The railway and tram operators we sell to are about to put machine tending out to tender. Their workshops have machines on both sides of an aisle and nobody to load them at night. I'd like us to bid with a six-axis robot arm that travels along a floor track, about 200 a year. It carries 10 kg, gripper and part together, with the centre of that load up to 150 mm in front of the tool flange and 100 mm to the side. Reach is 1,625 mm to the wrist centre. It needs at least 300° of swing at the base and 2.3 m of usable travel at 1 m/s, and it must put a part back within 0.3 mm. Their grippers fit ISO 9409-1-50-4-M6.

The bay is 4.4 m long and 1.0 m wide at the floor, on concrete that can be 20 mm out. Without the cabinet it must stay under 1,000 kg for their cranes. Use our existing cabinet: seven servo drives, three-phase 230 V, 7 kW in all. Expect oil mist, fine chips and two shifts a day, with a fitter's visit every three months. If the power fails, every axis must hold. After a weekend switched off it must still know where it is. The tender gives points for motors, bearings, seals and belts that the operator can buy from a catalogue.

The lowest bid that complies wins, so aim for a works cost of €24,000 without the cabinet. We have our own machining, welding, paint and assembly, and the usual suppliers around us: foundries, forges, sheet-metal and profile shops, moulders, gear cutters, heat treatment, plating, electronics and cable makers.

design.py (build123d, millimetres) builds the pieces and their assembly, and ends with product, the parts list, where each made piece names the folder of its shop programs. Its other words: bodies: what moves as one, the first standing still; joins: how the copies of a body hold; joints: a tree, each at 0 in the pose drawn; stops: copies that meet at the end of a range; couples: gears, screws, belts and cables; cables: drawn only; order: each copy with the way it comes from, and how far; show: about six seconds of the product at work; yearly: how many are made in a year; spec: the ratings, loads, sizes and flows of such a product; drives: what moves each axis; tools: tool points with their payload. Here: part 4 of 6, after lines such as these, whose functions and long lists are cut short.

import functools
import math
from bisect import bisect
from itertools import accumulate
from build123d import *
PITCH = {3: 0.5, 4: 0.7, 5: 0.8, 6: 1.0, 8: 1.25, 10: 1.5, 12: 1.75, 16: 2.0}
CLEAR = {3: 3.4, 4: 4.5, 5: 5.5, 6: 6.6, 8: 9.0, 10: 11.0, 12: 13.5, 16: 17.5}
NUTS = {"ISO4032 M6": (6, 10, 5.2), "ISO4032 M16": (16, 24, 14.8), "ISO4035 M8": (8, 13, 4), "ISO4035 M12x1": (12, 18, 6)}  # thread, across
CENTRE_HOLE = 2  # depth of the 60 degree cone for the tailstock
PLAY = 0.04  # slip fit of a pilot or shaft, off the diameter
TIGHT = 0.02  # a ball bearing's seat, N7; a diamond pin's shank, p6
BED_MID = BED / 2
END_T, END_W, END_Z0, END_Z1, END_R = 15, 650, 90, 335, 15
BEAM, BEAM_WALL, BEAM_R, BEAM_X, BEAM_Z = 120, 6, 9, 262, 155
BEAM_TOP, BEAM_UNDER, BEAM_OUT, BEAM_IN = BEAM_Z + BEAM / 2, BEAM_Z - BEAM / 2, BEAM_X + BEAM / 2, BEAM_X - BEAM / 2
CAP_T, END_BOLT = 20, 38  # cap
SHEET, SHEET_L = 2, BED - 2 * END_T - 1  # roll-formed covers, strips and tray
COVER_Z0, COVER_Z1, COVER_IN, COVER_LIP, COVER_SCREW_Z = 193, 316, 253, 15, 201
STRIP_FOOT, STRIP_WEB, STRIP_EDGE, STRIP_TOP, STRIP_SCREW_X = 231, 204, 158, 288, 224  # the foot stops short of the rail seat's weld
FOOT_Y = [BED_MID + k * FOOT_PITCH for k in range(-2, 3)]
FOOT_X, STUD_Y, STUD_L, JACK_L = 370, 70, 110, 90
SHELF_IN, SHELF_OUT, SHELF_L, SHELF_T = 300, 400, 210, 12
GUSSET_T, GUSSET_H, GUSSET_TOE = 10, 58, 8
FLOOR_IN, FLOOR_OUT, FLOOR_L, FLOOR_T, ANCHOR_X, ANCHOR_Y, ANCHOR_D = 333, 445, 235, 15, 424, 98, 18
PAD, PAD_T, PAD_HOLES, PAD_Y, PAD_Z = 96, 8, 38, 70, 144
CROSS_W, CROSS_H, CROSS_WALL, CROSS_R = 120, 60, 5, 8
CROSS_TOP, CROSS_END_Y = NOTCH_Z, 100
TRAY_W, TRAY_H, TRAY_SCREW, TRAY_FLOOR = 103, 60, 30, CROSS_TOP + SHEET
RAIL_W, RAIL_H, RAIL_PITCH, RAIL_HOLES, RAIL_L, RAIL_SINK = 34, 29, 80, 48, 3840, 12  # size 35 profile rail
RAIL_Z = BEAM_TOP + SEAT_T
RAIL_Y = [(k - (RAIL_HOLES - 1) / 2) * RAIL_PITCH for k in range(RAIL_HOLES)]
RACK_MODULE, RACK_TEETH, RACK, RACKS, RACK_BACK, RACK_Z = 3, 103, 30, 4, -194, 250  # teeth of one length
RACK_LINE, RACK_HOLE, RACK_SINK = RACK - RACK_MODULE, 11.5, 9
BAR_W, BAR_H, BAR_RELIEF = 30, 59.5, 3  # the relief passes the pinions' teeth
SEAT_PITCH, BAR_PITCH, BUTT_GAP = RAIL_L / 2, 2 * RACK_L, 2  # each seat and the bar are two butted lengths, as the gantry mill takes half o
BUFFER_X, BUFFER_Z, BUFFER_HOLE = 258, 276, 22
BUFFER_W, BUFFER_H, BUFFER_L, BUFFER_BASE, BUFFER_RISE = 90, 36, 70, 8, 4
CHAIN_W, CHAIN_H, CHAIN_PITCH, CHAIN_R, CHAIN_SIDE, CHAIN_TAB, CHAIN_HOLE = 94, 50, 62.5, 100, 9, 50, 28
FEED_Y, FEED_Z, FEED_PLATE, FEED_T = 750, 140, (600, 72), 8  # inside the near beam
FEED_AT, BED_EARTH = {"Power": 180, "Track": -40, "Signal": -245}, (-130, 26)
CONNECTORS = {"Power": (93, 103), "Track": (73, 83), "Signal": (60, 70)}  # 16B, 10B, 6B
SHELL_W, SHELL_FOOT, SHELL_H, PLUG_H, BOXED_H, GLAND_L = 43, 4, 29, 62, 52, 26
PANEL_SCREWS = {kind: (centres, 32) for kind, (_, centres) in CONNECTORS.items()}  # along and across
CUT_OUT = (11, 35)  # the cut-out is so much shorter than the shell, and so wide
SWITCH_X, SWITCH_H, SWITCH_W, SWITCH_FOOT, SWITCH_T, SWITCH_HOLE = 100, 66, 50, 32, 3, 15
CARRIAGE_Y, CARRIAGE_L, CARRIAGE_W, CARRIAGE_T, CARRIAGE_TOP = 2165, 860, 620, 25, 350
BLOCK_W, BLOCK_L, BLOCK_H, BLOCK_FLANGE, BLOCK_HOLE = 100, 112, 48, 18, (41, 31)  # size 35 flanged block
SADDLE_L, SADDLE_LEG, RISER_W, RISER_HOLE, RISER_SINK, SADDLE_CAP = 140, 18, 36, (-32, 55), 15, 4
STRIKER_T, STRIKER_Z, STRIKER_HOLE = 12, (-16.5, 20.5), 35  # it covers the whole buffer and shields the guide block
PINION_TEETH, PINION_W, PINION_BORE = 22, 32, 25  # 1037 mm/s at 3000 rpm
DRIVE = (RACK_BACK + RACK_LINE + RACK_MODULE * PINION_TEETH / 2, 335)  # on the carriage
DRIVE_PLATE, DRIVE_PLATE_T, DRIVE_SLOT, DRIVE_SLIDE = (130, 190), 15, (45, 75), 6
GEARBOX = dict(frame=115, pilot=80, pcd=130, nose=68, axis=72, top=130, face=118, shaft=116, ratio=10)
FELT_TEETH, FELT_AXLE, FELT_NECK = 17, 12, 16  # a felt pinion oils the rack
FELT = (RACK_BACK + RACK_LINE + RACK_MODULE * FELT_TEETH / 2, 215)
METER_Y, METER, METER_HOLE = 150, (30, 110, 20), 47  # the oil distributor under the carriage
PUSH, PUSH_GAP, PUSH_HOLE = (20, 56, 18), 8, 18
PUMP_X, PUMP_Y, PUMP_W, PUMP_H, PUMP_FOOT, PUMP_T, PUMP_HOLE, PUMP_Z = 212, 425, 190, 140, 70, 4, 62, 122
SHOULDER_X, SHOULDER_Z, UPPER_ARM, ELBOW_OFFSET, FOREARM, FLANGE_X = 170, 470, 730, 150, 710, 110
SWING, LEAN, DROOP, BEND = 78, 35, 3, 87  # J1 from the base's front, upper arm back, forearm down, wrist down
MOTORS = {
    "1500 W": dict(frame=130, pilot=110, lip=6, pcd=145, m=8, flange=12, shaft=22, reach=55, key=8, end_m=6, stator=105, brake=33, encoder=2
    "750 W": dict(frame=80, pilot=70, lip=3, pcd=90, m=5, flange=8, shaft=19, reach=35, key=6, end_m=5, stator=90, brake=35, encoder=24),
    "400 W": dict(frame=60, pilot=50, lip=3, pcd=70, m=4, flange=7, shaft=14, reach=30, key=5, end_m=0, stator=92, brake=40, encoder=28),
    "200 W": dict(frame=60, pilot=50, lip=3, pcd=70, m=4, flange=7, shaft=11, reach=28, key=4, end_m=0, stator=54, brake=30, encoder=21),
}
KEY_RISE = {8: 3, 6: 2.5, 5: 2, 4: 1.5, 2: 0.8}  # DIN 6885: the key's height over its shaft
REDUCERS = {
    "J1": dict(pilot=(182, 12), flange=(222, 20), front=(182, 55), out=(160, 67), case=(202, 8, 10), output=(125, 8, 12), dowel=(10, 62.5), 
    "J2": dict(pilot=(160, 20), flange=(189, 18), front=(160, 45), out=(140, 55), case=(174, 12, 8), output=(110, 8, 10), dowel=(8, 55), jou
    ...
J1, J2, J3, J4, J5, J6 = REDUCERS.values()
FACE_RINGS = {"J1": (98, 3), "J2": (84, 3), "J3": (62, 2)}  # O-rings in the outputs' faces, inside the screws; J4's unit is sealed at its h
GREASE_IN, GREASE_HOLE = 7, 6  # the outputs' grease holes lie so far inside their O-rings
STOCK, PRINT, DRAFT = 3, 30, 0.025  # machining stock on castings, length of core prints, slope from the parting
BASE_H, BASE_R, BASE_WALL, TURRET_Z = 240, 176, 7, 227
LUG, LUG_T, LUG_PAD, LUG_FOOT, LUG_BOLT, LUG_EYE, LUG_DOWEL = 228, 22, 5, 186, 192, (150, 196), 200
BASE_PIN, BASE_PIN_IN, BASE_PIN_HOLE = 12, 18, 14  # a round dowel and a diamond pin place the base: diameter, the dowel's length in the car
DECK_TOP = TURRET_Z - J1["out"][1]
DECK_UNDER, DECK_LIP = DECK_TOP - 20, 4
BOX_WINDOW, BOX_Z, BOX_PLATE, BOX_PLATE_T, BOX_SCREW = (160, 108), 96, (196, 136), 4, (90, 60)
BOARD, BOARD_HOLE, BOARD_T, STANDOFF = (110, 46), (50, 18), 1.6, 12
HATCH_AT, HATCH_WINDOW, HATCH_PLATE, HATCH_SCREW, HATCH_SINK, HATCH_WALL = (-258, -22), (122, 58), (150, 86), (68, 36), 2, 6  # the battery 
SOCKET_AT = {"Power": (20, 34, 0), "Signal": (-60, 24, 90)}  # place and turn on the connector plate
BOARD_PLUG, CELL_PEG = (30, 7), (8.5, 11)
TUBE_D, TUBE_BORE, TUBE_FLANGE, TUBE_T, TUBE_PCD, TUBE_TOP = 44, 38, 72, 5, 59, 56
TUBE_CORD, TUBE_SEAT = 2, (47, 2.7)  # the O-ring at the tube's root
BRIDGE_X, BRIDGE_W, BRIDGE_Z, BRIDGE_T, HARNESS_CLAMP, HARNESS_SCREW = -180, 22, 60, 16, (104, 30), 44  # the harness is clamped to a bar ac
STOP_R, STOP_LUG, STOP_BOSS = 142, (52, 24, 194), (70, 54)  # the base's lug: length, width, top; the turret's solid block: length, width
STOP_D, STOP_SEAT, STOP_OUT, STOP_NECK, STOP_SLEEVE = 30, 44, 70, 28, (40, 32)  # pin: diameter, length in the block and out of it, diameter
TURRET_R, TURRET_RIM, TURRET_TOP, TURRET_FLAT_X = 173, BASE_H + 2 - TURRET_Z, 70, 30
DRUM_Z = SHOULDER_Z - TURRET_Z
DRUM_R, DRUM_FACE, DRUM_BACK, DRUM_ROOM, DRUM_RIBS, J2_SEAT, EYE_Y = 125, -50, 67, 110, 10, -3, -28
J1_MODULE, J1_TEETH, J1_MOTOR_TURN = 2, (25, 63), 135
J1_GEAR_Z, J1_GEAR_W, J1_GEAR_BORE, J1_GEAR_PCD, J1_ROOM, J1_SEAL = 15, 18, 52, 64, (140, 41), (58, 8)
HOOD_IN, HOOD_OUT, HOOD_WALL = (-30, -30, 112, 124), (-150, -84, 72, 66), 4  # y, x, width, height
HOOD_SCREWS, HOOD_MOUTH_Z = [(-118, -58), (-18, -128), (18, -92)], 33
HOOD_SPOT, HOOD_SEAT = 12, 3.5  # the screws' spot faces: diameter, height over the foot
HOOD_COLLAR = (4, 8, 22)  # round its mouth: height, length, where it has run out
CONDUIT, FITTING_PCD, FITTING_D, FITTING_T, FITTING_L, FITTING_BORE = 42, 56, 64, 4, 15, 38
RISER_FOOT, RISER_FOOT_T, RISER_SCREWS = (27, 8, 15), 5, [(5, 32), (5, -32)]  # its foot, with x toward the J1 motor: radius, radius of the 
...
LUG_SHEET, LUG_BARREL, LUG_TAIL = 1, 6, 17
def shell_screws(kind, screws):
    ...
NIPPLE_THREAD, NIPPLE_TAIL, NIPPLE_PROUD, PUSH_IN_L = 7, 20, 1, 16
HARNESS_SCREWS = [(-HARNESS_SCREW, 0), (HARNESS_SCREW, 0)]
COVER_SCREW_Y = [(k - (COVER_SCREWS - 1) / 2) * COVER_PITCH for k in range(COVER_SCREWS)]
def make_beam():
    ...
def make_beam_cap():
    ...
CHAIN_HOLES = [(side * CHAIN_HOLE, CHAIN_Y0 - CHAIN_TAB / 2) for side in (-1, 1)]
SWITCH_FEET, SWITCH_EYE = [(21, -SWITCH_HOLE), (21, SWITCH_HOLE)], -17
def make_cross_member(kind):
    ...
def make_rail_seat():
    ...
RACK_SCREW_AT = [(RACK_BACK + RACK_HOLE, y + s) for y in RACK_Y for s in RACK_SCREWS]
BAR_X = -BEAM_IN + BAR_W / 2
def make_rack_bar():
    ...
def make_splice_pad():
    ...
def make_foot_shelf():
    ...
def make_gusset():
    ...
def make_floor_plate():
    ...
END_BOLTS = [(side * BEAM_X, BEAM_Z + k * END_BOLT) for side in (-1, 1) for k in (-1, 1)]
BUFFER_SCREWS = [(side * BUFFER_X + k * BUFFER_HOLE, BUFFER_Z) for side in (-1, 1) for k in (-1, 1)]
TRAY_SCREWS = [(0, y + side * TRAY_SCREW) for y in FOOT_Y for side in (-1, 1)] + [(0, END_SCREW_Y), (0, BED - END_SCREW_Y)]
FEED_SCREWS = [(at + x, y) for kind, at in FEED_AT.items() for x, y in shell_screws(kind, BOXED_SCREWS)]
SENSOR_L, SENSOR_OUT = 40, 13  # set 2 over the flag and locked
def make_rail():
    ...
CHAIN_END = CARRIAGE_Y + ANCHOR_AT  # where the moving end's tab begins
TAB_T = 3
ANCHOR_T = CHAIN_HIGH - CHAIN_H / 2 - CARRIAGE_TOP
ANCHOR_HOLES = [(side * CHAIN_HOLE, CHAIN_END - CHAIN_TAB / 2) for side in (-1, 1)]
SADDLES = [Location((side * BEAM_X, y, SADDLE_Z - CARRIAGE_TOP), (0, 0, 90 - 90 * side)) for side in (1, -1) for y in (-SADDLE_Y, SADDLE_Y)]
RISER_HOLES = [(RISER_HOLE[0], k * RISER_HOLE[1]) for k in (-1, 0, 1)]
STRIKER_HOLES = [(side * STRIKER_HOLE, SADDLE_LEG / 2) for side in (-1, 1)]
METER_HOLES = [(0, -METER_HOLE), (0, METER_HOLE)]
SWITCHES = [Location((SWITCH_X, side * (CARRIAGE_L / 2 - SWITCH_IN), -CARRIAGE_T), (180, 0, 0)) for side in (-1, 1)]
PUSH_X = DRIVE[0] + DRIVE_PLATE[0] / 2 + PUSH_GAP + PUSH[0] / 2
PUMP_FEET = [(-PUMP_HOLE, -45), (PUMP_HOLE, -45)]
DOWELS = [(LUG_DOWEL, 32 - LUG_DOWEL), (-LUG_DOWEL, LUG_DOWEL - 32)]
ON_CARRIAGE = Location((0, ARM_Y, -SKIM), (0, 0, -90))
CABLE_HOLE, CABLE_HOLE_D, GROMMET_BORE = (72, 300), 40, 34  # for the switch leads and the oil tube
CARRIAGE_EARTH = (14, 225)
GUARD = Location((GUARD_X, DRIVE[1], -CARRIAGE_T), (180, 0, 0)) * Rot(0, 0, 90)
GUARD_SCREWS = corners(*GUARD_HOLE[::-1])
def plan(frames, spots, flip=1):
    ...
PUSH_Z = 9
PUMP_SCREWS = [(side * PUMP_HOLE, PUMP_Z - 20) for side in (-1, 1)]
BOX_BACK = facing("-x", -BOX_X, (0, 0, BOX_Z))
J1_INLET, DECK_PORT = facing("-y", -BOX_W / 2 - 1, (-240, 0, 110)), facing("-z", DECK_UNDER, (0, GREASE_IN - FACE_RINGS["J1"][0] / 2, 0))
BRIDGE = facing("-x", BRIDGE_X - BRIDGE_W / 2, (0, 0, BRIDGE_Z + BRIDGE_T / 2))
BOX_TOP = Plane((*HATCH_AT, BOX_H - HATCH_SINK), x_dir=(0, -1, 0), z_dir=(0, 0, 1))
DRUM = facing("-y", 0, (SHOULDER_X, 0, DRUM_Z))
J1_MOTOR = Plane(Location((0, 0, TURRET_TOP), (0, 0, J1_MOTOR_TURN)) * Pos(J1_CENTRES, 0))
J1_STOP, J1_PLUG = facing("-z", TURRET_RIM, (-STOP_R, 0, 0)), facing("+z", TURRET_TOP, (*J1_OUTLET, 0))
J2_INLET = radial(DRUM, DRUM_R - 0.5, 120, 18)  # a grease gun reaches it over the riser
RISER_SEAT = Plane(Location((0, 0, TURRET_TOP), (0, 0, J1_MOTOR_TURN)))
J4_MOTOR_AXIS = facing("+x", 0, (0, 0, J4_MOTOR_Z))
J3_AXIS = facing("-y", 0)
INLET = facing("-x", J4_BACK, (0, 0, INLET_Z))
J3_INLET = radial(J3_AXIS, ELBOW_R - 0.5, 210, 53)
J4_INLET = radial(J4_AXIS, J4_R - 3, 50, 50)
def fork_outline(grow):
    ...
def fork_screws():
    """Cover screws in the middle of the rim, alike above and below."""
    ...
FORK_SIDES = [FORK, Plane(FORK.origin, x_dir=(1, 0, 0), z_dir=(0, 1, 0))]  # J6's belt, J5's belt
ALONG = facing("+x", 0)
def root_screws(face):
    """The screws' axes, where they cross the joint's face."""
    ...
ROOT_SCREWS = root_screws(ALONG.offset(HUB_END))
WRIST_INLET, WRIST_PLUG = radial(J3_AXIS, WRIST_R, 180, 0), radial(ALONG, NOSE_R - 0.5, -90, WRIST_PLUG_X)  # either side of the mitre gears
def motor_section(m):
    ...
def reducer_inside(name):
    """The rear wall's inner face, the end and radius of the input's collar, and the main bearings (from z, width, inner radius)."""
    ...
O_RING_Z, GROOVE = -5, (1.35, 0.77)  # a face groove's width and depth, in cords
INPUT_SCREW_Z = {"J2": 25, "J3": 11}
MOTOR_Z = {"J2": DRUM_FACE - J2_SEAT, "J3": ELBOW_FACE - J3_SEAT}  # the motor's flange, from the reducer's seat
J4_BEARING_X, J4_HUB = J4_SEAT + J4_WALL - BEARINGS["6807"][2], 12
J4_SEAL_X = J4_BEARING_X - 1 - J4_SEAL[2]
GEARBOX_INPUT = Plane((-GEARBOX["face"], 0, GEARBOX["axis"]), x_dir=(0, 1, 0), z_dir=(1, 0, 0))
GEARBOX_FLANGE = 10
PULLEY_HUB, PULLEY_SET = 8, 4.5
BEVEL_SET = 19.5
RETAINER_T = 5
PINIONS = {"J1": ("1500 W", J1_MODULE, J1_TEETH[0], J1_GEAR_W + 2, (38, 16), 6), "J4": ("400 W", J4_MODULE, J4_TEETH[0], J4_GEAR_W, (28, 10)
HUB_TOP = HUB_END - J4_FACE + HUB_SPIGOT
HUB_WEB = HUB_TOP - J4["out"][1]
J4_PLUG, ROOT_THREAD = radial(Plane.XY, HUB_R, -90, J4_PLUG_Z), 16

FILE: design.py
@piece
def make_forearm_hub():
    (out, out_z), face, pilot, b = J4["out"], HUB_END - J4_FACE, (HUB_PILOT - HUB_PLAY) / 2, J4_TUBE[0] / 2
    cup, heads, neck = J4["flange"][0] / 2 + 2, J4["flange"][1] + J4["case"][2] + 2, J4["front"][0] / 2 + 1.5
    with BuildPart() as hub:
        turned([(cup, 1.5), (HUB_R - 1, 1.5), (HUB_R, 2.5), (HUB_R, face), (pilot, face), (pilot, HUB_TOP - 1), (pilot - 1, HUB_TOP), (b + 0.5, HUB_TOP), (b, HUB_TOP - 0.5),
                (b, out_z), (out / 2, out_z), (out / 2, out_z - 3), (out / 2 + 0.5, out_z - 3.5), (neck, out_z - 3.5), (neck, heads), (cup, heads)])
        drilled(facing("+z", HUB_TOP), circle_of(*J4["output"][:2]), CLEAR[J4["output"][2]], HUB_WEB + 1)
        for axis in root_screws(facing("+z", face)):
            port(axis, ROOT_THREAD + 3 * PITCH[8], 8, PITCH[8], ROOT_THREAD)
        port(J4_PLUG, HUB_R + J4_OUTLET[1] + 2)
        drilled(facing("-z", out_z), [(J4_OUTLET[0], -J4_OUTLET[1])], GREASE_HOLE - 1, J4_PLUG_Z - out_z)
        dowel_seat(facing("+z", face), HUB_DOWEL)
        dowel_seat(facing("-z", out_z), J4["dowel"])
        zero_hole(radial(Plane.XY, HUB_R, 90, heads + 7))
    return hub.part


NOSE_SEAT = J6["flange"][1] + 3


@piece
def make_nose_cap():
    (d0, z0), (d1, z1), flange = *NOSE_CAP, J6["flange"]
    with BuildPart() as cap:
        turned([(flange[0] / 2 + 0.1, 0.3), (d0 / 2, 0.3), (d0 / 2, z0 - 1), (d0 / 2 - 1, z0), (d1 / 2, z0), (d1 / 2, z1), (J6["front"][0] / 2 + 0.5, z1), (J6["front"][0] / 2 + 0.5, flange[1]), (flange[0] / 2 + 0.1, flange[1])])
        counterbored(facing("+z", z0), circle_of(*J6["case"][:2]), 3, z0 - NOSE_SEAT, z0 - flange[1] + 0.5)
        zero_hole(radial(Plane.XY, d0 / 2, 90, NOSE_SEAT))
    return cap.part


TOOL_Z, TOOL_SINK, TOOL_SEAT = FLANGE_X - J6_FACE - J6["out"][1], 6, 7.5


@piece
def make_tool_flange():
    r, neck, recess, face = TOOL_D / 2, J6["front"][0] / 2, TOOL_RECESS / 2, facing("+z", TOOL_Z)
    with BuildPart() as flange:
        turned([(0, 0), (J6["out"][0] / 2, 0), (J6["out"][0] / 2, -2.5), (J6["out"][0] / 2 + 0.5, -3), (neck, -3), (neck, 5), (r, 5), (r, TOOL_Z - 1), (r - 1, TOOL_Z),
                (recess + 0.5, TOOL_Z), (recess, TOOL_Z - 0.5), (recess, TOOL_Z - TOOL_SINK), (0, TOOL_Z - TOOL_SINK)])
        counterbored(face.offset(-TOOL_SINK), circle_of(*J6["output"][:2]), 4, TOOL_Z - TOOL_SINK - TOOL_SEAT, TOOL_Z - TOOL_SINK + 1)
        tapped(face, circle_of(TOOL_PCD, 4), 6, 10)
        drilled(face, [(TOOL_PCD / 2, 0)], 6, 9, ream=True)
        dowel_seat(facing("-z", 0), J6["dowel"])
        zero_hole(radial(Plane.XY, r, 90, TOOL_Z - 7))
    return flange.part


BEVEL_SEAL_Z = CARTRIDGE_NOSE + BEARINGS["608"][2] + 1 + BEVEL_SEAL[2]


@piece
def make_bevel_cartridge():
    """Its z is the distance from the wrist centre."""
    nose, seat, width, pilot, z0 = BEARINGS["6807"][0] / 2 + 0.005, (BEARINGS["608"][1] - TIGHT / 2) / 2, BEARINGS["608"][2], (CARTRIDGE_PILOT - PLAY) / 2, CARTRIDGE_NOSE
    seal = BEVEL_SEAL[1] / 2
    with BuildPart() as cartridge:
        turned([(seat + 0.4, z0), (nose - 0.5, z0), (nose, z0 + 1), (nose, WRIST_SIDE - 2), (19.2, WRIST_SIDE - 2), (19.2, FORK_GAP), (pilot - 0.5, FORK_GAP), (pilot, FORK_GAP + 0.5), (pilot, FORK_FLOOR), (CARTRIDGE_D / 2, FORK_FLOOR), (CARTRIDGE_D / 2, PULLEY_Y),
                (seat + 0.4, PULLEY_Y), (seat, PULLEY_Y - 0.4), (seat, PULLEY_Y - width), (CARTRIDGE_BORE / 2, PULLEY_Y - width), (CARTRIDGE_BORE / 2, BEVEL_SEAL_Z),
                (seal, BEVEL_SEAL_Z), (seal, z0 + width + 0.5), (seal + 0.5, z0 + width), (seat, z0 + width), (seat, z0 + 0.4)])
        drilled(facing("+z", PULLEY_Y), circle_of(CARTRIDGE_PCD, 4), CLEAR[4], PULLEY_Y - FORK_FLOOR + 0.5)
    return cartridge.part


KEY_SEATS = [Plane((BEVEL_SHAFT / 2, 0, z), x_dir=(0, 0, 1), z_dir=(1, 0, 0)) for z in (BEVEL_BACK - 6, PULLEY_Y + 9)]
KEY_SINK = BEVEL_KEY - KEY_RISE[BEVEL_KEY]


@piece
def make_bevel_shaft():
    r, z0, z1 = BEVEL_SHAFT / 2, 11, PULLEY_Y + 19
    with BuildPart() as shaft:
        turned([(0, z0), (r - 0.5, z0), (r, z0 + 0.5), (r, BEVEL_BACK), (5.5, BEVEL_BACK), (5.5, CARTRIDGE_NOSE), (r, CARTRIDGE_NOSE), (r, z1 - 0.5), (r - 0.5, z1), (CENTRE_HOLE * math.tan(math.radians(30)), z1), (0, z1 - CENTRE_HOLE)])
        for face in KEY_SEATS:
            extrude(face * slot(BEVEL_KEY_L, BEVEL_KEY), -KEY_SINK, mode=Mode.SUBTRACT)
            CUTS.append(dict(kind="slot", face=face, spots=[(side * (BEVEL_KEY_L - BEVEL_KEY) / 2, 0) for side in (-1, 1)], d=BEVEL_KEY, depth=KEY_SINK))
    return shaft.part


# ================================================================ plates, covers and the board
@piece
def make_motor_plate():
    m = MOTORS["200 W"]
    with BuildPart() as plate:
        with BuildSketch():
            RectangleRounded(*MOTOR_PLATE, 5)
            Circle(m["pilot"] / 2 + 0.15, mode=Mode.SUBTRACT)
            with Locations(*corners(*MOTOR_SLOT)):
                SlotCenterToCenter(4, CLEAR[4], mode=Mode.SUBTRACT)
        extrude(amount=MOTOR_PLATE_T)
        tapped(facing("+z", MOTOR_PLATE_T), circle_of(m["pcd"], 4), 4, MOTOR_PLATE_T, through=True)
    return plate.part


@piece
def make_gasket():
    with BuildPart() as gasket:
        with BuildSketch():
            add(fork_outline(0))
            add(fork_outline(-FORK_RIM), mode=Mode.SUBTRACT)
            with Locations(*fork_screws()):
                Circle(CLEAR[4] / 2, mode=Mode.SUBTRACT)
        extrude(amount=GASKET_T)
    return gasket.part


@piece
def make_elbow_gasket():
    with BuildPart() as gasket:
        with BuildSketch():
            Circle(ELBOW_R - 2)
            Circle(ELBOW_OPENING / 2, mode=Mode.SUBTRACT)
            with Locations(*circle_of(ELBOW_COVER_PCD, 6, 0)):
                Circle(CLEAR[4] / 2, mode=Mode.SUBTRACT)
        extrude(amount=GASKET_T)
    return gasket.part


@piece
def make_j4_motor_seal():
    """It lies on the elbow's rear wall, z = 0, and grips the motor that passes through it."""
    (w, high), m, lap = J4_WINDOW, MOTORS["400 W"], 2 * MOTOR_SEAL_LAP
    with BuildPart() as seal:
        extrude(rounded_box(w + lap, high + lap, 10 + MOTOR_SEAL_LAP), MOTOR_SEAL_T)
        extrude(motor_section({**m, "frame": m["frame"] - BARB, "pcd": m["pcd"] - BARB}), MOTOR_SEAL_T, dir=(0, 0, 1), mode=Mode.SUBTRACT)
    return seal.part


@piece
def make_clamp_ring():
    inner, outer, t = CLAMP_RING
    with BuildPart() as ring:
        with BuildSketch():
            Circle(outer / 2)
            Circle(inner / 2, mode=Mode.SUBTRACT)
            with Locations(*circle_of(*J5["output"][:2])):
                Circle(CLEAR[J5["output"][2]] / 2, mode=Mode.SUBTRACT)
        extrude(amount=t)
    return ring.part


def frame_gasket(plate, window, screws, m):
    with BuildSketch() as outline:
        RectangleRounded(*plate, 10)
        RectangleRounded(window[0] + 4, window[1] + 4, 12, mode=Mode.SUBTRACT)
        with Locations(*corners(*screws)):
            Circle(CLEAR[m] / 2, mode=Mode.SUBTRACT)
    extrude(outline.sketch, GASKET_T)


@piece
def make_plate_gasket():
    with BuildPart() as gasket:
        frame_gasket(BOX_PLATE, BOX_WINDOW, BOX_SCREW, 5)
    return gasket.part


@piece
def make_hatch_gasket():
    with BuildPart() as gasket:
        frame_gasket(HATCH_PLATE, HATCH_WINDOW, HATCH_SCREW, 4)
    return gasket.part


BASE_SOCKETS = {kind: Location((x, y, 0), (0, 0, turn)) for kind, (x, y, turn) in SOCKET_AT.items()}
SOCKET_SCREWS = [spot for kind, at in BASE_SOCKETS.items() for spot in plan([at], shell_screws(kind, PANEL_SCREWS))]
BOARD_POSTS = corners(*BOARD_HOLE)


@piece
def make_connector_plate():
    face = facing("+z", BOX_PLATE_T)
    with BuildPart() as plate:
        with BuildSketch():
            RectangleRounded(*BOX_PLATE, 10)
            with Locations(*corners(*BOX_SCREW)):
                Circle(CLEAR[5] / 2, mode=Mode.SUBTRACT)
            for kind, at in BASE_SOCKETS.items():
                with Locations(at):
                    RectangleRounded(CONNECTORS[kind][0] - CUT_OUT[0], CUT_OUT[1], 2, mode=Mode.SUBTRACT)
        extrude(amount=BOX_PLATE_T)
        tapped(face, SOCKET_SCREWS, 4, BOX_PLATE_T, through=True)
    return plate.part


@piece
def make_battery_hatch():
    with BuildPart() as hatch:
        with BuildSketch():
            RectangleRounded(*HATCH_PLATE, 10)
            with Locations(*corners(*HATCH_SCREW)):
                Circle(CLEAR[4] / 2, mode=Mode.SUBTRACT)
        extrude(amount=BOX_PLATE_T)
        drilled(facing("+z", BOX_PLATE_T), BOARD_POSTS, 4.2, BOX_PLATE_T + 1)
    return hatch.part


@piece
def make_board():
    with BuildPart() as board:
        with BuildSketch():
            Rectangle(*BOARD)
            with Locations(*corners(*BOARD_HOLE), *corners(*CELL_PEG)[:2]):
                Circle(1.6, mode=Mode.SUBTRACT)
        extrude(amount=BOARD_T)
    return board.part


HOOD_MOUTH = facing("-y", HOOD_OUT[0], (HOOD_OUT[1], 0, HOOD_MOUTH_Z))
HOOD_END, FOOT_STOCK = 10, 2


def hood_section(y, inset):
    """An arch whose legs reach far below the flange."""
    t = (y - HOOD_IN[0]) / (HOOD_OUT[0] - HOOD_IN[0])
    x, w, h = (a + (b - a) * t for a, b in zip(HOOD_IN[1:], HOOD_OUT[1:]))
    low, high = w / 2 - inset + 60 * DRAFT, w / 2 - inset - h * DRAFT
    return rounded_polygon([(x - low, -60), (x + low, -60), (x + high, h - inset), (x - high, h - inset)], 30 - inset), -y


@functools.cache
def hood_skin():
    flange = lambda g: rounded_polygon([(-128 - g, -50), (-120 - g, HOOD_OUT[0] - 9), (-30 + g, HOOD_OUT[0] - 9 - g), (28 + g, -96), (27 + g, HOOD_IN[0] + 9), (-80 - g, HOOD_IN[0] + 9)], 4)
    with BuildPart() as skin:
        drafted(hood_section(HOOD_IN[0], 0), hood_section(HOOD_OUT[0] - 2 * STOCK, 0), at=J3_AXIS)
        high, length, run_out = HOOD_COLLAR
        drafted(hood_section(HOOD_OUT[0] + run_out, 1), hood_section(HOOD_OUT[0] + length, -high), hood_section(HOOD_OUT[0] - 2 * STOCK, -high), at=J3_AXIS)
        block(-200, 100, -200, 0, -70, -FOOT_STOCK, Mode.SUBTRACT)
        drafted((flange(0.3), -FOOT_STOCK), (flange(0), HOOD_WALL))
        for x, y in HOOD_SCREWS:
            rod(HOOD_SPOT - 0.5, HOOD_SEAT, HOOD_SEAT + FOOT_STOCK, Plane((x, y, 0)), d1=HOOD_SPOT - 1)
        y0, y1 = HOOD_OUT[0] - 4, HOOD_IN[0]
        extrude(facing("+x", 0) * Face(Wire.make_polygon([(y0, -10), (y1, -10), (y1 - 140 * DRAFT, 130), (y0 + 140 * DRAFT, 130)])), 200, both=True, mode=Mode.INTERSECT)
    return skin.part


@functools.cache
def hood_core():
    with BuildPart() as core:
        drafted(hood_section(HOOD_IN[0] + 12, HOOD_WALL), hood_section(HOOD_OUT[0] + HOOD_END, HOOD_WALL), at=J3_AXIS)
        block(-200, 100, -200, 0, -70, -20, Mode.SUBTRACT)
    return core.part


@piece
def make_hood():
    with BuildPart() as hood:
        add(hood_skin())
        add(hood_core(), mode=Mode.SUBTRACT)
        pocket(facing("-z", 0), rounded_box(170, 140, 0, (-50, 90)), 0, above=FOOT_STOCK, skim=True)
        drilled(facing("-z", 0), [(x, -y) for x, y in HOOD_SCREWS], CLEAR[5], HOOD_WALL + FOOT_STOCK)
        spot_faced(facing("+z", HOOD_SEAT), HOOD_SCREWS, HOOD_SPOT, FOOT_STOCK)
        pocket(HOOD_MOUTH, rounded_box(130, 80, 0), 0, above=4, skim=True)
        bore(HOOD_MOUTH, FITTING_BORE, HOOD_END + 1)
        tapped(HOOD_MOUTH, circle_of(FITTING_PCD, 3, 90), 4, HOOD_END, through=True)
    return hood.part


COVER_T = 5


@functools.cache
def elbow_cover_skin():
    r = ELBOW_OPENING / 2
    with BuildPart() as skin:
        turned([(0, -FOOT_STOCK), (ELBOW_R - 1.7, -FOOT_STOCK), (ELBOW_R - 2, COVER_T), (r + 2, COVER_T), (r - 9, ELBOW_COVER_H + 1), (0, ELBOW_COVER_H + 1)], rounds=[(3, 2), (4, 14)])
    return skin.part


@functools.cache
def elbow_cover_core():
    r = ELBOW_OPENING / 2
    with BuildPart() as core:
        turned([(0, -20), (r - 3, -20), (r - 1, -FOOT_STOCK), (r - 12.5, ELBOW_COVER_H - 3), (0, ELBOW_COVER_H - 3)], rounds=[(3, 11)])
    return core.part


@piece
def make_elbow_cover():
    with BuildPart() as cover:
        add(elbow_cover_skin())
        add(elbow_cover_core(), mode=Mode.SUBTRACT)
        bore(facing("-z", 0), 2 * ELBOW_R + 20, 0, above=FOOT_STOCK, cored=ELBOW_OPENING - 6)
        drilled(facing("-z", 0), circle_of(ELBOW_COVER_PCD, 6, 0), CLEAR[4], COVER_T + 1)
    return cover.part


# ================================================================ where everything stands
def on(frame, spots, z=0):
    """Places on a face (a Plane or a Location), each with its z out of that face."""
    frame = frame.location if isinstance(frame, Plane) else frame
    return [frame * Pos(x, y, z) for x, y in spots]


def each(frames, *inside):
    return [frame * at for frame in frames for at in inside]


FLIP, QUARTER, HERE = Rot(180, 0, 0), Rot(0, 0, 90), Location()
SIDES = [Pos(0, BED_MID), Pos(0, BED_MID) * Rot(0, 0, 180)]  # near and far side, or near and far end
ENDS = [side * Pos(0, -BED_MID) for side in SIDES]
FEET = each(SIDES, *[Pos(FOOT_X, y - BED_MID) for y in FOOT_Y])
END_FACES = each(ENDS, facing("-y", END_T).location)
FLAGS = [Pos(SWITCH_X, y, CROSS_TOP) for y in (FOOT_Y[0], FOOT_Y[-1])]
FEED = facing("-x", BEAM_IN - FEED_T, (0, FEED_Y, FEED_Z)).location
CARRIAGE = Pos(0, CARRIAGE_Y, CARRIAGE_TOP)
GEARBOX_AT = CARRIAGE * Pos(*DRIVE, DRIVE_PLATE_T)
STRIKERS = [CARRIAGE * facing("+y" if at.position.Y > 0 else "-y", at.position.Y + math.copysign(SADDLE_L / 2, at.position.Y), tuple(at.position)).location for at in SADDLES]


def into_mesh(y, count):
    """Turns a pinion at that place on the carriage into mesh with the rack."""
    return Rot(0, 0, ((CARRIAGE_Y + y - BED_MID) / (math.pi * RACK_MODULE) - count / 2) % 1 * 360 / count)


PINION_AT = GEARBOX_AT * into_mesh(DRIVE[1], PINION_TEETH)
FELT_AT, METER_AT = CARRIAGE * Pos(*FELT, -CARRIAGE_T), CARRIAGE * Pos(0, METER_Y, -CARRIAGE_T)
PUMP_AT = CARRIAGE * Pos(PUMP_X, PUMP_Y)

BASE = CARRIAGE * ON_CARRIAGE
PLATE = BASE * BOX_BACK.offset(GASKET_T - GASKET_SQUEEZE).location
HATCH = BASE * BOX_TOP.offset(GASKET_T - GASKET_SQUEEZE).location
TURRET = BASE * Location((0, 0, TURRET_Z), (0, 0, SWING))
lean = math.radians(LEAN)
ARM = TURRET * Plane((SHOULDER_X, ARM_FACE, DRUM_Z), x_dir=(-math.sin(lean), 0, math.cos(lean)), z_dir=(0, -1, 0)).location
ELBOW = TURRET * Location((SHOULDER_X - UPPER_ARM * math.sin(lean), 0, DRUM_Z + UPPER_ARM * math.cos(lean)), (0, DROOP, 0))
FORE = ELBOW * Pos(0, 0, ELBOW_OFFSET)
WRIST = FORE * Location((FOREARM, 0, 0), (0, BEND, 0))
BELT_SIDE = {"J6": FORE * FORK_SIDES[0].location, "J5": FORE * FORK_SIDES[1].location}

# each reducer's seat with its case's clocking, and with its output's
SEAT = {"J1": TURRET * FLIP, "J2": TURRET * DRUM.offset(-DRUM_FACE).location, "J3": ELBOW * J3_AXIS.offset(-ELBOW_FACE).location, "J4": FORE * ALONG.offset(J4_FACE).location,
        "J5": BELT_SIDE["J5"] * Pos(0, 0, J5_FACE) * FLIP, "J6": WRIST * ALONG.offset(J6_FACE).location}
OUT = {**SEAT, "J1": BASE * Pos(0, 0, TURRET_Z) * FLIP, "J2": ARM * Pos(0, 0, -2), "J3": ARM * Pos(UPPER_ARM, 0, ARM_STEP - 2), "J5": WRIST * facing("-y", J5_FACE).location}
MOTOR = {"Track": GEARBOX_AT * GEARBOX_INPUT.location * Rot(0, 0, 90), "J1": TURRET * J1_MOTOR.location * FLIP, "J2": SEAT["J2"] * Location((0, 0, MOTOR_Z["J2"]), (0, 0, 90)),
         "J3": SEAT["J3"] * Location((0, 0, MOTOR_Z["J3"]), (0, 0, 90)), "J4": ELBOW * J4_MOTOR_AXIS.offset(J4_SEAT).location * Rot(0, 0, -90),
         **{j: BELT_SIDE[j] * Location((-BELT_CENTRES[j], 0, FORK_FLOOR), (0, 0, 90)) for j in ("J5", "J6")}}
MOTOR_SIZE = {"Track": "1500 W", "J1": "1500 W", "J2": "1500 W", "J3": "750 W", "J4": "400 W", "J5": "200 W", "J6": "200 W"}
ROTOR = {**MOTOR, "J4": MOTOR["J4"] * Rot(0, 0, 180)}
INPUT = {**SEAT, "J1": TURRET * Rot(0, 0, J1_MOTOR_TURN) * FLIP, "J2": SEAT["J2"] * Rot(0, 0, 90), "J3": SEAT["J3"] * Rot(0, 0, 90), "J4": SEAT["J4"] * Rot(0, 0, -90 + 180 / J4_TEETH[1])}
J1_GEAR = INPUT["J1"] * FLIP * Pos(0, 0, J1_GEAR_Z)
J4_GEAR = INPUT["J4"] * Pos(0, 0, J4_GEAR_X - J4_GEAR_W - J4_FACE)
BEVEL = WRIST * J3_AXIS.location
J6_BEVEL = INPUT["J6"] * Pos(0, 0, -J6_FACE)
TOOL = SEAT["J6"] * Pos(0, 0, J6["out"][1])
HOOD = TURRET * Pos(0, 0, TURRET_TOP)
RISER, RISER_TOP = TURRET * RISER_SEAT.location, HOOD * Pos(0, 0, RISER_H)
FITTINGS = {"Turret": HOOD * HOOD_MOUTH.location, "Elbow": ELBOW * INLET.location}
SET_SCREW = {3: (6, 1.5), 4: (8, 2), 6: (8, 3)}  # ISO 4026: length, key


def set_screw(frame, z, radius, m):
    """Along +x of that frame, with its tip at that radius."""
    return [frame * facing("+x", radius + SET_SCREW[m][0], (0, 0, z)).location]


def motor_places(joint):
    m = MOTORS[MOTOR_SIZE[joint]]
    return {**{f"{joint} motor {part}": [MOTOR[joint]] for part in ("housing", "stator", "brake", "encoder")}, f"{joint} motor screw": on(MOTOR[joint] * FLIP, circle_of(m["pcd"], 4), m["flange"])}


def case_places(joint, head=None):
    g = REDUCERS[joint]
    screws = on(SEAT[joint] * FLIP, circle_of(*g["case"][:2])) if joint == "J5" else on(SEAT[joint], circle_of(*g["case"][:2]), head or g["flange"][1])
    return {f"{joint} reducer case": [SEAT[joint]], f"{joint} main bearing": [SEAT[joint] * Pos(0, 0, z) for z, _, _ in reducer_inside(joint)[3]], f"{joint} case screw": screws,
            **({f"{joint} O-ring": [SEAT[joint] * Pos(0, 0, O_RING_Z)]} if g["ring"] else {})}


def output_places(joint, web):
    g = REDUCERS[joint]
    face = OUT[joint] * Pos(0, 0, g["out"][1])
    return {f"{joint} reducer output": [OUT[joint]], f"{joint} output screw": on(face, circle_of(*g["output"][:2]), web), f"{joint} dowel": [face * Pos(g["dowel"][1], 0) * FLIP],
            **({f"{joint} face ring": [face * Pos(0, 0, (0.5 - GROOVE[1]) * FACE_RINGS[joint][1])]} if joint in FACE_RINGS else {})}


def web_places(joint):
    """In the upper arm, washers spread the screws' load on the aluminium."""
    g = REDUCERS[joint]
    web = OUT[joint] * Pos(0, 0, g["out"][1] + ARM_WEB)
    return {**output_places(joint, ARM_WEB + WASHERS[g["output"][2]][2]), f"{joint} output washer": on(web, circle_of(*g["output"][:2])), f"{joint} web plug": [web]}


def nipple_place(frame, face):
    return [frame * face.offset(NIPPLE_PROUD).location]


def earth_places(name, at):
    return {f"{name} earth lug": [at], f"{name} earth screw": [at * Pos(0, 0, LUG_SHEET)]}

def pinion_places(joint):
    size, _, _, width, (_, hub), m = PINIONS[joint]
    at = ROTOR[joint] * Pos(0, 0, MOTORS[size]["reach"] - width - hub)
    return {f"{joint} motor rotor": [ROTOR[joint]], f"{joint} pinion": [at], f"{joint} pinion screw": set_screw(at, hub / 2, MOTORS[size]["shaft"] / 2 + KEY_RISE[MOTORS[size]["key"]], m)}


def pulley_places(name, at, d):
    return {f"{name} pulley": [at], f"{name} pulley screw": set_screw(at * QUARTER, PULLEY_SET, d / 2, 3)}


def belt_places(joint):
    plate = BELT_SIDE[joint] * Pos(-BELT_CENTRES[joint], 0, FORK_FLOOR)
    return {**motor_places(joint), f"{joint} motor plate": [plate], f"{joint} plate washer": on(plate, corners(*MOTOR_SLOT), MOTOR_PLATE_T), f"{joint} plate screw": on(plate, corners(*MOTOR_SLOT), MOTOR_PLATE_T + WASHERS[4][2]),
            f"{joint} belt": [BELT_SIDE[joint] * Pos(0, 0, PULLEY_Y + PULLEY_HUB + 1.5)]}


def fitting_places(name):
    return {f"{name} conduit fitting": [FITTINGS[name]], f"{name} cable grip": [FITTINGS[name]], f"{name} fitting screw": on(FITTINGS[name], circle_of(FITTING_PCD, 3, 90), FITTING_T)}


COVER_FACES = each(BELT_SIDE.values(), Pos(0, 0, FORK_SIDE + GASKET_T - GASKET_SQUEEZE))
BLOCKS = [CARRIAGE * at * Pos(0, 0, -BLOCK_H) for at in SADDLES]
CARTRIDGE = BELT_SIDE["J6"]

PLACES = {
    "bed": {
        "Beam": each(SIDES, Pos(BEAM_X, 0, BEAM_Z)),
        "Beam cap": each(ENDS, *on(facing("-y", END_T + CAP_T), [(BEAM_X, BEAM_Z), (-BEAM_X, BEAM_Z)])),
        "Cross member": [Pos(0, y, CROSS_TOP - CROSS_H / 2) for y in FOOT_Y[1:-1]],
        "Flag member": [Pos(0, y, CROSS_TOP - CROSS_H / 2) for y in (FOOT_Y[0], FOOT_Y[-1])],
        "End member": each(ENDS, Pos(0, CROSS_END_Y, CROSS_TOP - CROSS_H / 2)),
        "Rail seat": each(SIDES, *[Pos(BEAM_X, side * SEAT_PITCH / 2, BEAM_TOP) for side in (-1, 1)]),
        "Rack bar": [Pos(BAR_X, BED_MID + side * BAR_PITCH / 2, RACK_Z - BAR_H) for side in (-1, 1)],
        "Splice pad": each(ENDS, *[at for s in (1, -1) for at in (facing("+x" if s > 0 else "-x", s * BEAM_OUT, (0, PAD_Y, PAD_Z)).location, Pos(s * (BEAM_OUT + 12 - PAD / 2), PAD_Y, BEAM_UNDER) * FLIP)]),
        "Foot shelf": each(FEET, Pos(0, 0, BEAM_UNDER - SHELF_T)),
        "Gusset": each(FEET, *[facing("-y", y, (BEAM_OUT - FOOT_X, 0, BEAM_UNDER)).location for y in (SHELF_L / 2 - 3, GUSSET_T + 3 - SHELF_L / 2)]),
        "Floor plate": FEET,
        "Foot stud": each(FEET, *on(HERE, [(0, STUD_Y), (0, -STUD_Y)], STUD_L + 0.5)),
        "Lock nut": each(FEET, *on(HERE, [(0, STUD_Y), (0, -STUD_Y)], FLOOR_T)),
        "Levelling nut": each(FEET, *on(HERE, [(0, STUD_Y), (0, -STUD_Y)], BEAM_UNDER - SHELF_T - NUTS["ISO4032 M16"][2])),  # the shelf is clamped between this and the foot nut
        "Foot nut": each(FEET, *on(HERE, [(0, STUD_Y), (0, -STUD_Y)], BEAM_UNDER)),
        "Jack bolt": each(FEET, Pos(0, 0, FLOOR_T + JACK_L)),
        "Rail": each(SIDES, Pos(BEAM_X, 0, RAIL_Z)),
        "Rail screw": each(SIDES, *on(HERE, [(BEAM_X, y) for y in RAIL_Y], RAIL_Z + RAIL_H - RAIL_SINK)),
        "Rack": [Pos(RACK_BACK, BED_MID, RACK_Z)],
        "Rack screw": on(SIDES[0], RACK_SCREW_AT, RACK_Z + RACK - RACK_SINK),
        "Inner strip": SIDES,
        "Strip screw": each(SIDES, *on(HERE, [(STRIP_SCREW_X, y) for y in COVER_SCREW_Y], BEAM_TOP + SHEET)),
        "Tray": [Pos(0, BED_MID, CROSS_TOP)],
        "Tray screw": on(HERE, TRAY_SCREWS, TRAY_FLOOR),
        "Switch flag": FLAGS,
        "Flag screw": each(FLAGS, *on(HERE, SWITCH_FEET, SWITCH_T)),
        "Feed plate": [FEED * Pos(0, 0, -FEED_T)],
        "Feed screw": on(FEED, FEED_SCREWS, SHELL_FOOT),
        **{f"{kind} feed socket": [FEED * Pos(at, 0)] for kind, at in FEED_AT.items()},
        **earth_places("Bed", FEED * Location((*BED_EARTH, 0), (0, 0, -90))),
        "Chain lying run": [HERE],
        "Chain screw": on(HERE, CHAIN_HOLES, TRAY_FLOOR + TAB_T),
        "End plate": END_FACES,
        "End bolt": each(END_FACES, *on(HERE, END_BOLTS, END_T)),
        "Buffer": each(ENDS, *on(facing("+y", END_T), [(-BUFFER_X, BUFFER_Z), (BUFFER_X, BUFFER_Z)])),
        "Buffer screw": each(ENDS, *on(facing("+y", END_T), BUFFER_SCREWS, BUFFER_BASE)),
        "Side cover": SIDES,
        "Cover screw": each(SIDES, *on(facing("+x", BEAM_OUT + SHEET), [(y, COVER_SCREW_Z) for y in COVER_SCREW_Y])),
    },
    "carriage": {
        "Carriage plate": [CARRIAGE],
        "Saddle": each([CARRIAGE], *SADDLES),
        "Saddle screw": on(CARRIAGE, plan(SADDLES, RISER_HOLES), -RISER_SINK),
        "Saddle cap": on(CARRIAGE, plan(SADDLES, RISER_HOLES)),
        "Striker": STRIKERS,
        "Striker screw": each(STRIKERS, *on(HERE, STRIKER_HOLES, STRIKER_T)),
        "Guide block": BLOCKS,
        "Block screw": each(BLOCKS, *on(FLIP, corners(*BLOCK_HOLE), BLOCK_FLANGE - BLOCK_H)),
        "Switch bracket": each([CARRIAGE], *SWITCHES),
        "Switch screw": each([CARRIAGE * at for at in SWITCHES], *on(HERE, SWITCH_FEET, SWITCH_T)),
        "Limit switch": each([CARRIAGE * at for at in SWITCHES], Pos(SWITCH_EYE, 0, SWITCH_H + SENSOR_OUT) * FLIP),
        "Switch nut": each([CARRIAGE * at for at in SWITCHES], Pos(SWITCH_EYE, 0, SWITCH_H)),
        "Grommet": [CARRIAGE * Pos(*CABLE_HOLE)],
        **earth_places("Carriage", CARRIAGE * Pos(*CARRIAGE_EARTH) * QUARTER),
        "Pinion guard": [CARRIAGE * GUARD],
        "Felt pinion axle": [FELT_AT],
        "Oil distributor": [METER_AT],
        "Distributor screw": on(METER_AT * FLIP, METER_HOLES, METER[2]),
        "Guard screw": on(CARRIAGE * GUARD, GUARD_SCREWS, SHEET),
        "Drive plate": [CARRIAGE * Pos(*DRIVE)],
        "Drive washer": on(GEARBOX_AT, corners(*DRIVE_SLOT)),
        "Drive screw": on(GEARBOX_AT, corners(*DRIVE_SLOT), WASHERS[10][2]),
        "Push block": [CARRIAGE * Pos(PUSH_X, DRIVE[1])],
        "Push block screw": on(CARRIAGE * Pos(PUSH_X, DRIVE[1]), [(0, -PUSH_HOLE), (0, PUSH_HOLE)], PUSH[2]),
        "Push screw": [CARRIAGE * facing("+x", DRIVE[0] + DRIVE_PLATE[0] / 2 + 35, (0, DRIVE[1], PUSH_Z)).location],
        "Push nut": [CARRIAGE * facing("+x", PUSH_X + PUSH[0] / 2, (0, DRIVE[1], PUSH_Z)).location],
        "Gearbox case": [GEARBOX_AT],
        "Gearbox screw": on(GEARBOX_AT, circle_of(GEARBOX["pcd"], 4), GEARBOX_FLANGE),
        **motor_places("Track"),
        "Chain spacer": [Pos(0, CHAIN_END - CHAIN_TAB / 2, CARRIAGE_TOP)],
        "Chain loop": [HERE],
        "Anchor screw": on(HERE, ANCHOR_HOLES, CARRIAGE_TOP + ANCHOR_T + TAB_T),
        "Pump bracket": [PUMP_AT],
        "Pump bracket screw": on(PUMP_AT, PUMP_FEET, PUMP_T),
        **{f"Pump {part}": [PUMP_AT * Pos(0, -PUMP_T, PUMP_Z)] for part in ("deck", "tank", "head")},
        "Pump screw": on(PUMP_AT * facing("-y", -PUMP_T - 4).location, PUMP_SCREWS),
        "Pump nut": each(on(PUMP_AT * facing("-y", 0).location, PUMP_SCREWS), FLIP),
        "Base": [BASE],
        "Base dowel": on(BASE, DOWELS[:1], -BASE_PIN_IN),
        "Base diamond pin": [BASE * Plane((*DOWELS[1], 0), x_dir=(*DOWELS[1], 0)).location],
        "Base washer": on(BASE, corners(LUG_BOLT, LUG_BOLT), LUG_T),
        "Base bolt": on(BASE, corners(LUG_BOLT, LUG_BOLT), LUG_T + WASHERS[16][2]),
        "Base eyebolt": each([BASE], *[at * Rot(0, 0, 20) for at in on(HERE, corners(*LUG_EYE), LUG_T)]),
        "Connector plate": [PLATE],
        "Connector plate screw": on(PLATE, corners(*BOX_SCREW), BOX_PLATE_T),
        "Plate gasket": [BASE * BOX_BACK.location],
        **{f"{kind} socket": [PLATE * at * Pos(0, 0, BOX_PLATE_T)] for kind, at in BASE_SOCKETS.items()},
        "Socket screw": on(PLATE, SOCKET_SCREWS, BOX_PLATE_T + SHELL_FOOT),
        "Skirt seal": [BASE],
        "Harness clamp": [BASE * BRIDGE.location],
        "Harness clamp screw": on(BASE * BRIDGE.location, HARNESS_SCREWS, BRIDGE_W),
        "J1 nipple": nipple_place(BASE, J1_INLET),
        "Deck fitting": nipple_place(BASE, DECK_PORT),
        "Battery hatch": [HATCH],
        "Hatch gasket": [BASE * BOX_TOP.location],
        "Hatch screw": on(HATCH, corners(*HATCH_SCREW), BOX_PLATE_T),
        "Standoff": each(on(HATCH, BOARD_POSTS, BOX_PLATE_T), FLIP),
        "Battery board": [HATCH * Pos(0, 0, BOX_PLATE_T - STANDOFF) * FLIP],
        "Board screw": each(on(HATCH, BOARD_POSTS, BOX_PLATE_T - STANDOFF - BOARD_T), FLIP),
        **output_places("J1", DECK_TOP - DECK_UNDER),
        "J1 cable tube": [BASE * Pos(0, 0, DECK_UNDER)],
        "J1 tube ring": [BASE * Pos(0, 0, DECK_UNDER + TUBE_SEAT[1] / 2)],
        "J1 tube screw": on(BASE * facing("-z", DECK_UNDER).location, circle_of(TUBE_PCD, 3), TUBE_T),
    },
    "track pinion": {
        "Gearbox output": [PINION_AT],
        "Track pinion": [PINION_AT * Pos(0, 0, -GEARBOX["shaft"])],
        "Retainer": [PINION_AT * Pos(0, 0, -GEARBOX["shaft"] - RETAINER_T)],
        "Retainer screw": [PINION_AT * Pos(0, 0, -GEARBOX["shaft"] - RETAINER_T) * FLIP],
    },
    "felt pinion": {"Felt pinion": [FELT_AT * into_mesh(FELT[1], FELT_TEETH)]},
    "track rotor": {"Track motor rotor": [ROTOR["Track"]], "Gearbox input": [ROTOR["Track"]]},
    "turret": {
        "Turret": [TURRET],
        **case_places("J1"),
        "J1 lip seal": [TURRET * Pos(0, 0, sum(J1_ROOM[1:]) + J1_SEAL[1]) * FLIP],
        "J1 riser": [RISER],
        "J1 riser foot": [RISER],
        "J1 riser screw": on(RISER, RISER_SCREWS, RISER_FOOT_T),
        "J1 cable grip": [RISER_TOP],
        "J1 riser tie": [HOOD * Pos(0, 0, TIE_Z)],
        "J1 grease plug": [TURRET * J1_PLUG.location],
        "J1 stop pin": [TURRET * J1_STOP.location],
        "J1 stop sleeve": [TURRET * J1_STOP.offset(STOP_OUT - STOP_SLEEVE[1]).location],
        "J1 stop screw": [HOOD * Pos(-STOP_R, 0)],
        "J2 nipple": nipple_place(TURRET, J2_INLET),
        **motor_places("J1"),
        **case_places("J2"),
        **motor_places("J2"),
        "Turret eyebolt": [TURRET * Location((SHOULDER_X, EYE_Y, DRUM_Z + DRUM_R - 2), (0, 0, 40))],
        "Cable hood": [HOOD],
        "Hood screw": on(HOOD, HOOD_SCREWS, HOOD_SEAT),
        **fitting_places("Turret"),
    },
    "J1 rotor": pinion_places("J1"),
    "J1 input": {"J1 reducer input": [INPUT["J1"]], "J1 gear": [J1_GEAR], "J1 gear screw": on(J1_GEAR, circle_of(J1_GEAR_PCD, 6), J1_GEAR_W)},
    "J2 rotor": {"J2 motor rotor": [ROTOR["J2"]], "J2 reducer input": [INPUT["J2"]], "J2 input screw": [INPUT["J2"] * Pos(0, 0, INPUT_SCREW_Z["J2"])]},
    "upper arm": {
        "Upper arm": [ARM],
        **web_places("J2"),
        **web_places("J3"),
        "Conduit clamp": [ARM * Pos(x, 0, z - CLAMP_WALL) for x, z in FACET_SCREWS],
        "Conduit clamp screw": [at for x, z in FACET_SCREWS for at in on(ARM * Pos(x, 0, z), FACET_HOLES)],
    },
    "J3 rotor": {"J3 motor rotor": [ROTOR["J3"]], "J3 reducer input": [INPUT["J3"]], "J3 input screw": [INPUT["J3"] * Pos(0, 0, INPUT_SCREW_Z["J3"])]},
    "elbow": {
        "Elbow": [ELBOW],
        **case_places("J3"),
        **motor_places("J3"),
        "Elbow gasket": [ELBOW * facing("+y", ELBOW_SIDE).location],
        "J4 motor seal": [ELBOW * facing("-x", J4_WINDOW_X, J4_MOTOR_AXIS.origin).location],
        "Elbow cover": [ELBOW * facing("+y", ELBOW_SIDE + GASKET_T - GASKET_SQUEEZE).location],
        "Elbow cover screw": on(ELBOW * facing("+y", ELBOW_SIDE + GASKET_T - GASKET_SQUEEZE).location, circle_of(ELBOW_COVER_PCD, 6, 0), COVER_T),
        **case_places("J4"),
        **motor_places("J4"),
        "J4 bearing outer": [FORE * ALONG.offset(J4_BEARING_X).location],
        "J3 nipple": nipple_place(ELBOW, J3_INLET),
        "J4 nipple": nipple_place(ELBOW, J4_INLET),
        "J4 lip seal": [FORE * ALONG.offset(J4_SEAL_X).location],
        "Elbow boss screw": on(ELBOW * J3_AXIS.location, ELBOW_BOSSES[:1], ELBOW_BOSS[1]),
        **fitting_places("Elbow"),
    },
    "J4 rotor": pinion_places("J4"),
    "J4 input": {"J4 reducer input": [INPUT["J4"]], "J4 gear": [J4_GEAR], "J4 gear screw": set_screw(J4_GEAR, J4_GEAR_W + J4_HUB / 2, J4["journal"] / 2 + KEY_RISE[6], 4), "J4 bearing inner": [FORE * ALONG.offset(J4_BEARING_X).location]},
    "forearm": {
        "Forearm": [FORE],
        **output_places("J4", HUB_WEB),
        "Forearm hub": [OUT["J4"]],
        "J4 outlet ring": [OUT["J4"] * Pos(*J4_OUTLET, J4["out"][1] + (0.5 - GROOVE[1]) * J4_OUTLET_RING[1])],
        "J4 grease plug": [OUT["J4"] * J4_PLUG.location],
        "J4 cable tube": [OUT["J4"] * Pos(0, 0, HUB_TOP)],
        "Cable clamp": [OUT["J4"] * Pos(0, 0, HUB_TOP)],
        "Forearm dowel": [FORE * ALONG.location * Pos(HUB_DOWEL[1], 0, HUB_END)],
        "Forearm washer": [FORE * axis.offset(ROOT_FLANGE).location for axis in ROOT_SCREWS],
        "Forearm screw": [FORE * axis.offset(ROOT_FLANGE + WASHERS[8][2]).location for axis in ROOT_SCREWS],
        **case_places("J5"),
        **belt_places("J5"),
        **belt_places("J6"),
        "Bevel cartridge": [CARTRIDGE],
        "Bevel lip seal": [CARTRIDGE * Pos(0, 0, BEVEL_SEAL_Z) * FLIP],
        "Cartridge screw": on(CARTRIDGE, circle_of(CARTRIDGE_PCD, 4), PULLEY_Y),
        "Bevel bearing outer": [CARTRIDGE * Pos(0, 0, z) for z in (CARTRIDGE_NOSE, PULLEY_Y - BEARINGS["608"][2])],
        "Wrist bearing inner": [CARTRIDGE * Pos(0, 0, WRIST_SIDE - 2 - BEARINGS["6807"][2])],
        "Gasket": each(BELT_SIDE.values(), Pos(0, 0, FORK_SIDE)),
        "Belt cover": COVER_FACES,
        "Belt cover screw": each(COVER_FACES, *on(HERE, fork_screws(), BELT_COVER_H - BELT_COVER_SINK)),
    },
    "J5 rotor": {"J5 motor rotor": [ROTOR["J5"]], **pulley_places("J5 motor", ROTOR["J5"] * Pos(0, 0, PULLEY_Y - FORK_FLOOR), MOTORS["200 W"]["shaft"])},
    "J5 input": {"J5 reducer input": [INPUT["J5"]], **pulley_places("J5 input", BELT_SIDE["J5"] * Pos(0, 0, PULLEY_Y), BEVEL_SHAFT)},
    "J6 rotor": {"J6 motor rotor": [ROTOR["J6"]], **pulley_places("J6 motor", ROTOR["J6"] * Pos(0, 0, PULLEY_Y - FORK_FLOOR), MOTORS["200 W"]["shaft"])},
    "wrist": {
        "Wrist": [WRIST],
        **output_places("J5", WRIST_WEB + CLAMP_RING[2]),
        "J5 clamp ring": [OUT["J5"] * Pos(0, 0, J5["out"][1] + WRIST_WEB)],
        "Wrist nipple": nipple_place(WRIST, WRIST_INLET),
        "Wrist grease plug": [WRIST * WRIST_PLUG.location],
        "Wrist bearing outer": [CARTRIDGE * Pos(0, 0, WRIST_SIDE - 2 - BEARINGS["6807"][2])],
        **case_places("J6", NOSE_SEAT),
        "Nose cap": [SEAT["J6"]],
    },
    "J6 bevel": {
        "Bevel shaft": [BEVEL],
        "Bevel key": [BEVEL * face.offset(-KEY_SINK).location for face in KEY_SEATS],
        "Bevel bearing inner": [BEVEL * Pos(0, 0, z) for z in (CARTRIDGE_NOSE, PULLEY_Y - BEARINGS["608"][2])],
        "Driving mitre gear": [BEVEL],
        "Driving mitre screw": set_screw(BEVEL * QUARTER, BEVEL_SET, BEVEL_SHAFT / 2, 3),
        **pulley_places("Bevel", BEVEL * Pos(0, 0, PULLEY_Y), BEVEL_SHAFT),
    },
    "J6 input": {"J6 reducer input": [INPUT["J6"]], "Driven mitre gear": [J6_BEVEL], "Driven mitre screw": set_screw(J6_BEVEL * QUARTER, BEVEL_SET, BEVEL_SHAFT / 2, 3)},
    "flange": {**output_places("J6", TOOL_SEAT), "Tool flange": [TOOL]},
}
WHERE = {name: places for names in PLACES.values() for name, places in names.items()}


def placed(name, part):
    return [at * part for at in WHERE[name]]


if __name__ == "__main__":
    assembly = Compound(children=[
        *placed("Beam", make_beam()),  # Beam
        *placed("Beam cap", make_beam_cap()),  # Beam cap
        *placed("Cross member", make_cross_member("cross")),  # Cross member
        *placed("Flag member", make_cross_member("flag")),  # Flag member
        *placed("End member", make_cross_member("end")),  # End member
        *placed("Rail seat", make_rail_seat()),  # Rail seat
        *placed("Rack bar", make_rack_bar()),  # Rack bar
        *placed("Splice pad", make_splice_pad()),  # Splice pad
        *placed("Foot shelf", make_foot_shelf()),  # Foot shelf
        *placed("Gusset", make_gusset()),  # Gusset
        *placed("Floor plate", make_floor_plate()),  # Floor plate
        *placed("Foot stud", make_stud(16, STUD_L)),  # Foot stud
        *placed("Lock nut", make_nut("ISO4032 M16")),  # Lock nut

        *placed("Levelling nut", make_nut("ISO4032 M16")),  # Levelling nut
        *placed("Foot nut", make_nut("ISO4032 M16")),  # Foot nut
        *placed("Jack bolt", make_bolt(12, JACK_L)),  # Jack bolt
        *placed("Rail", make_rail()),  # Rail
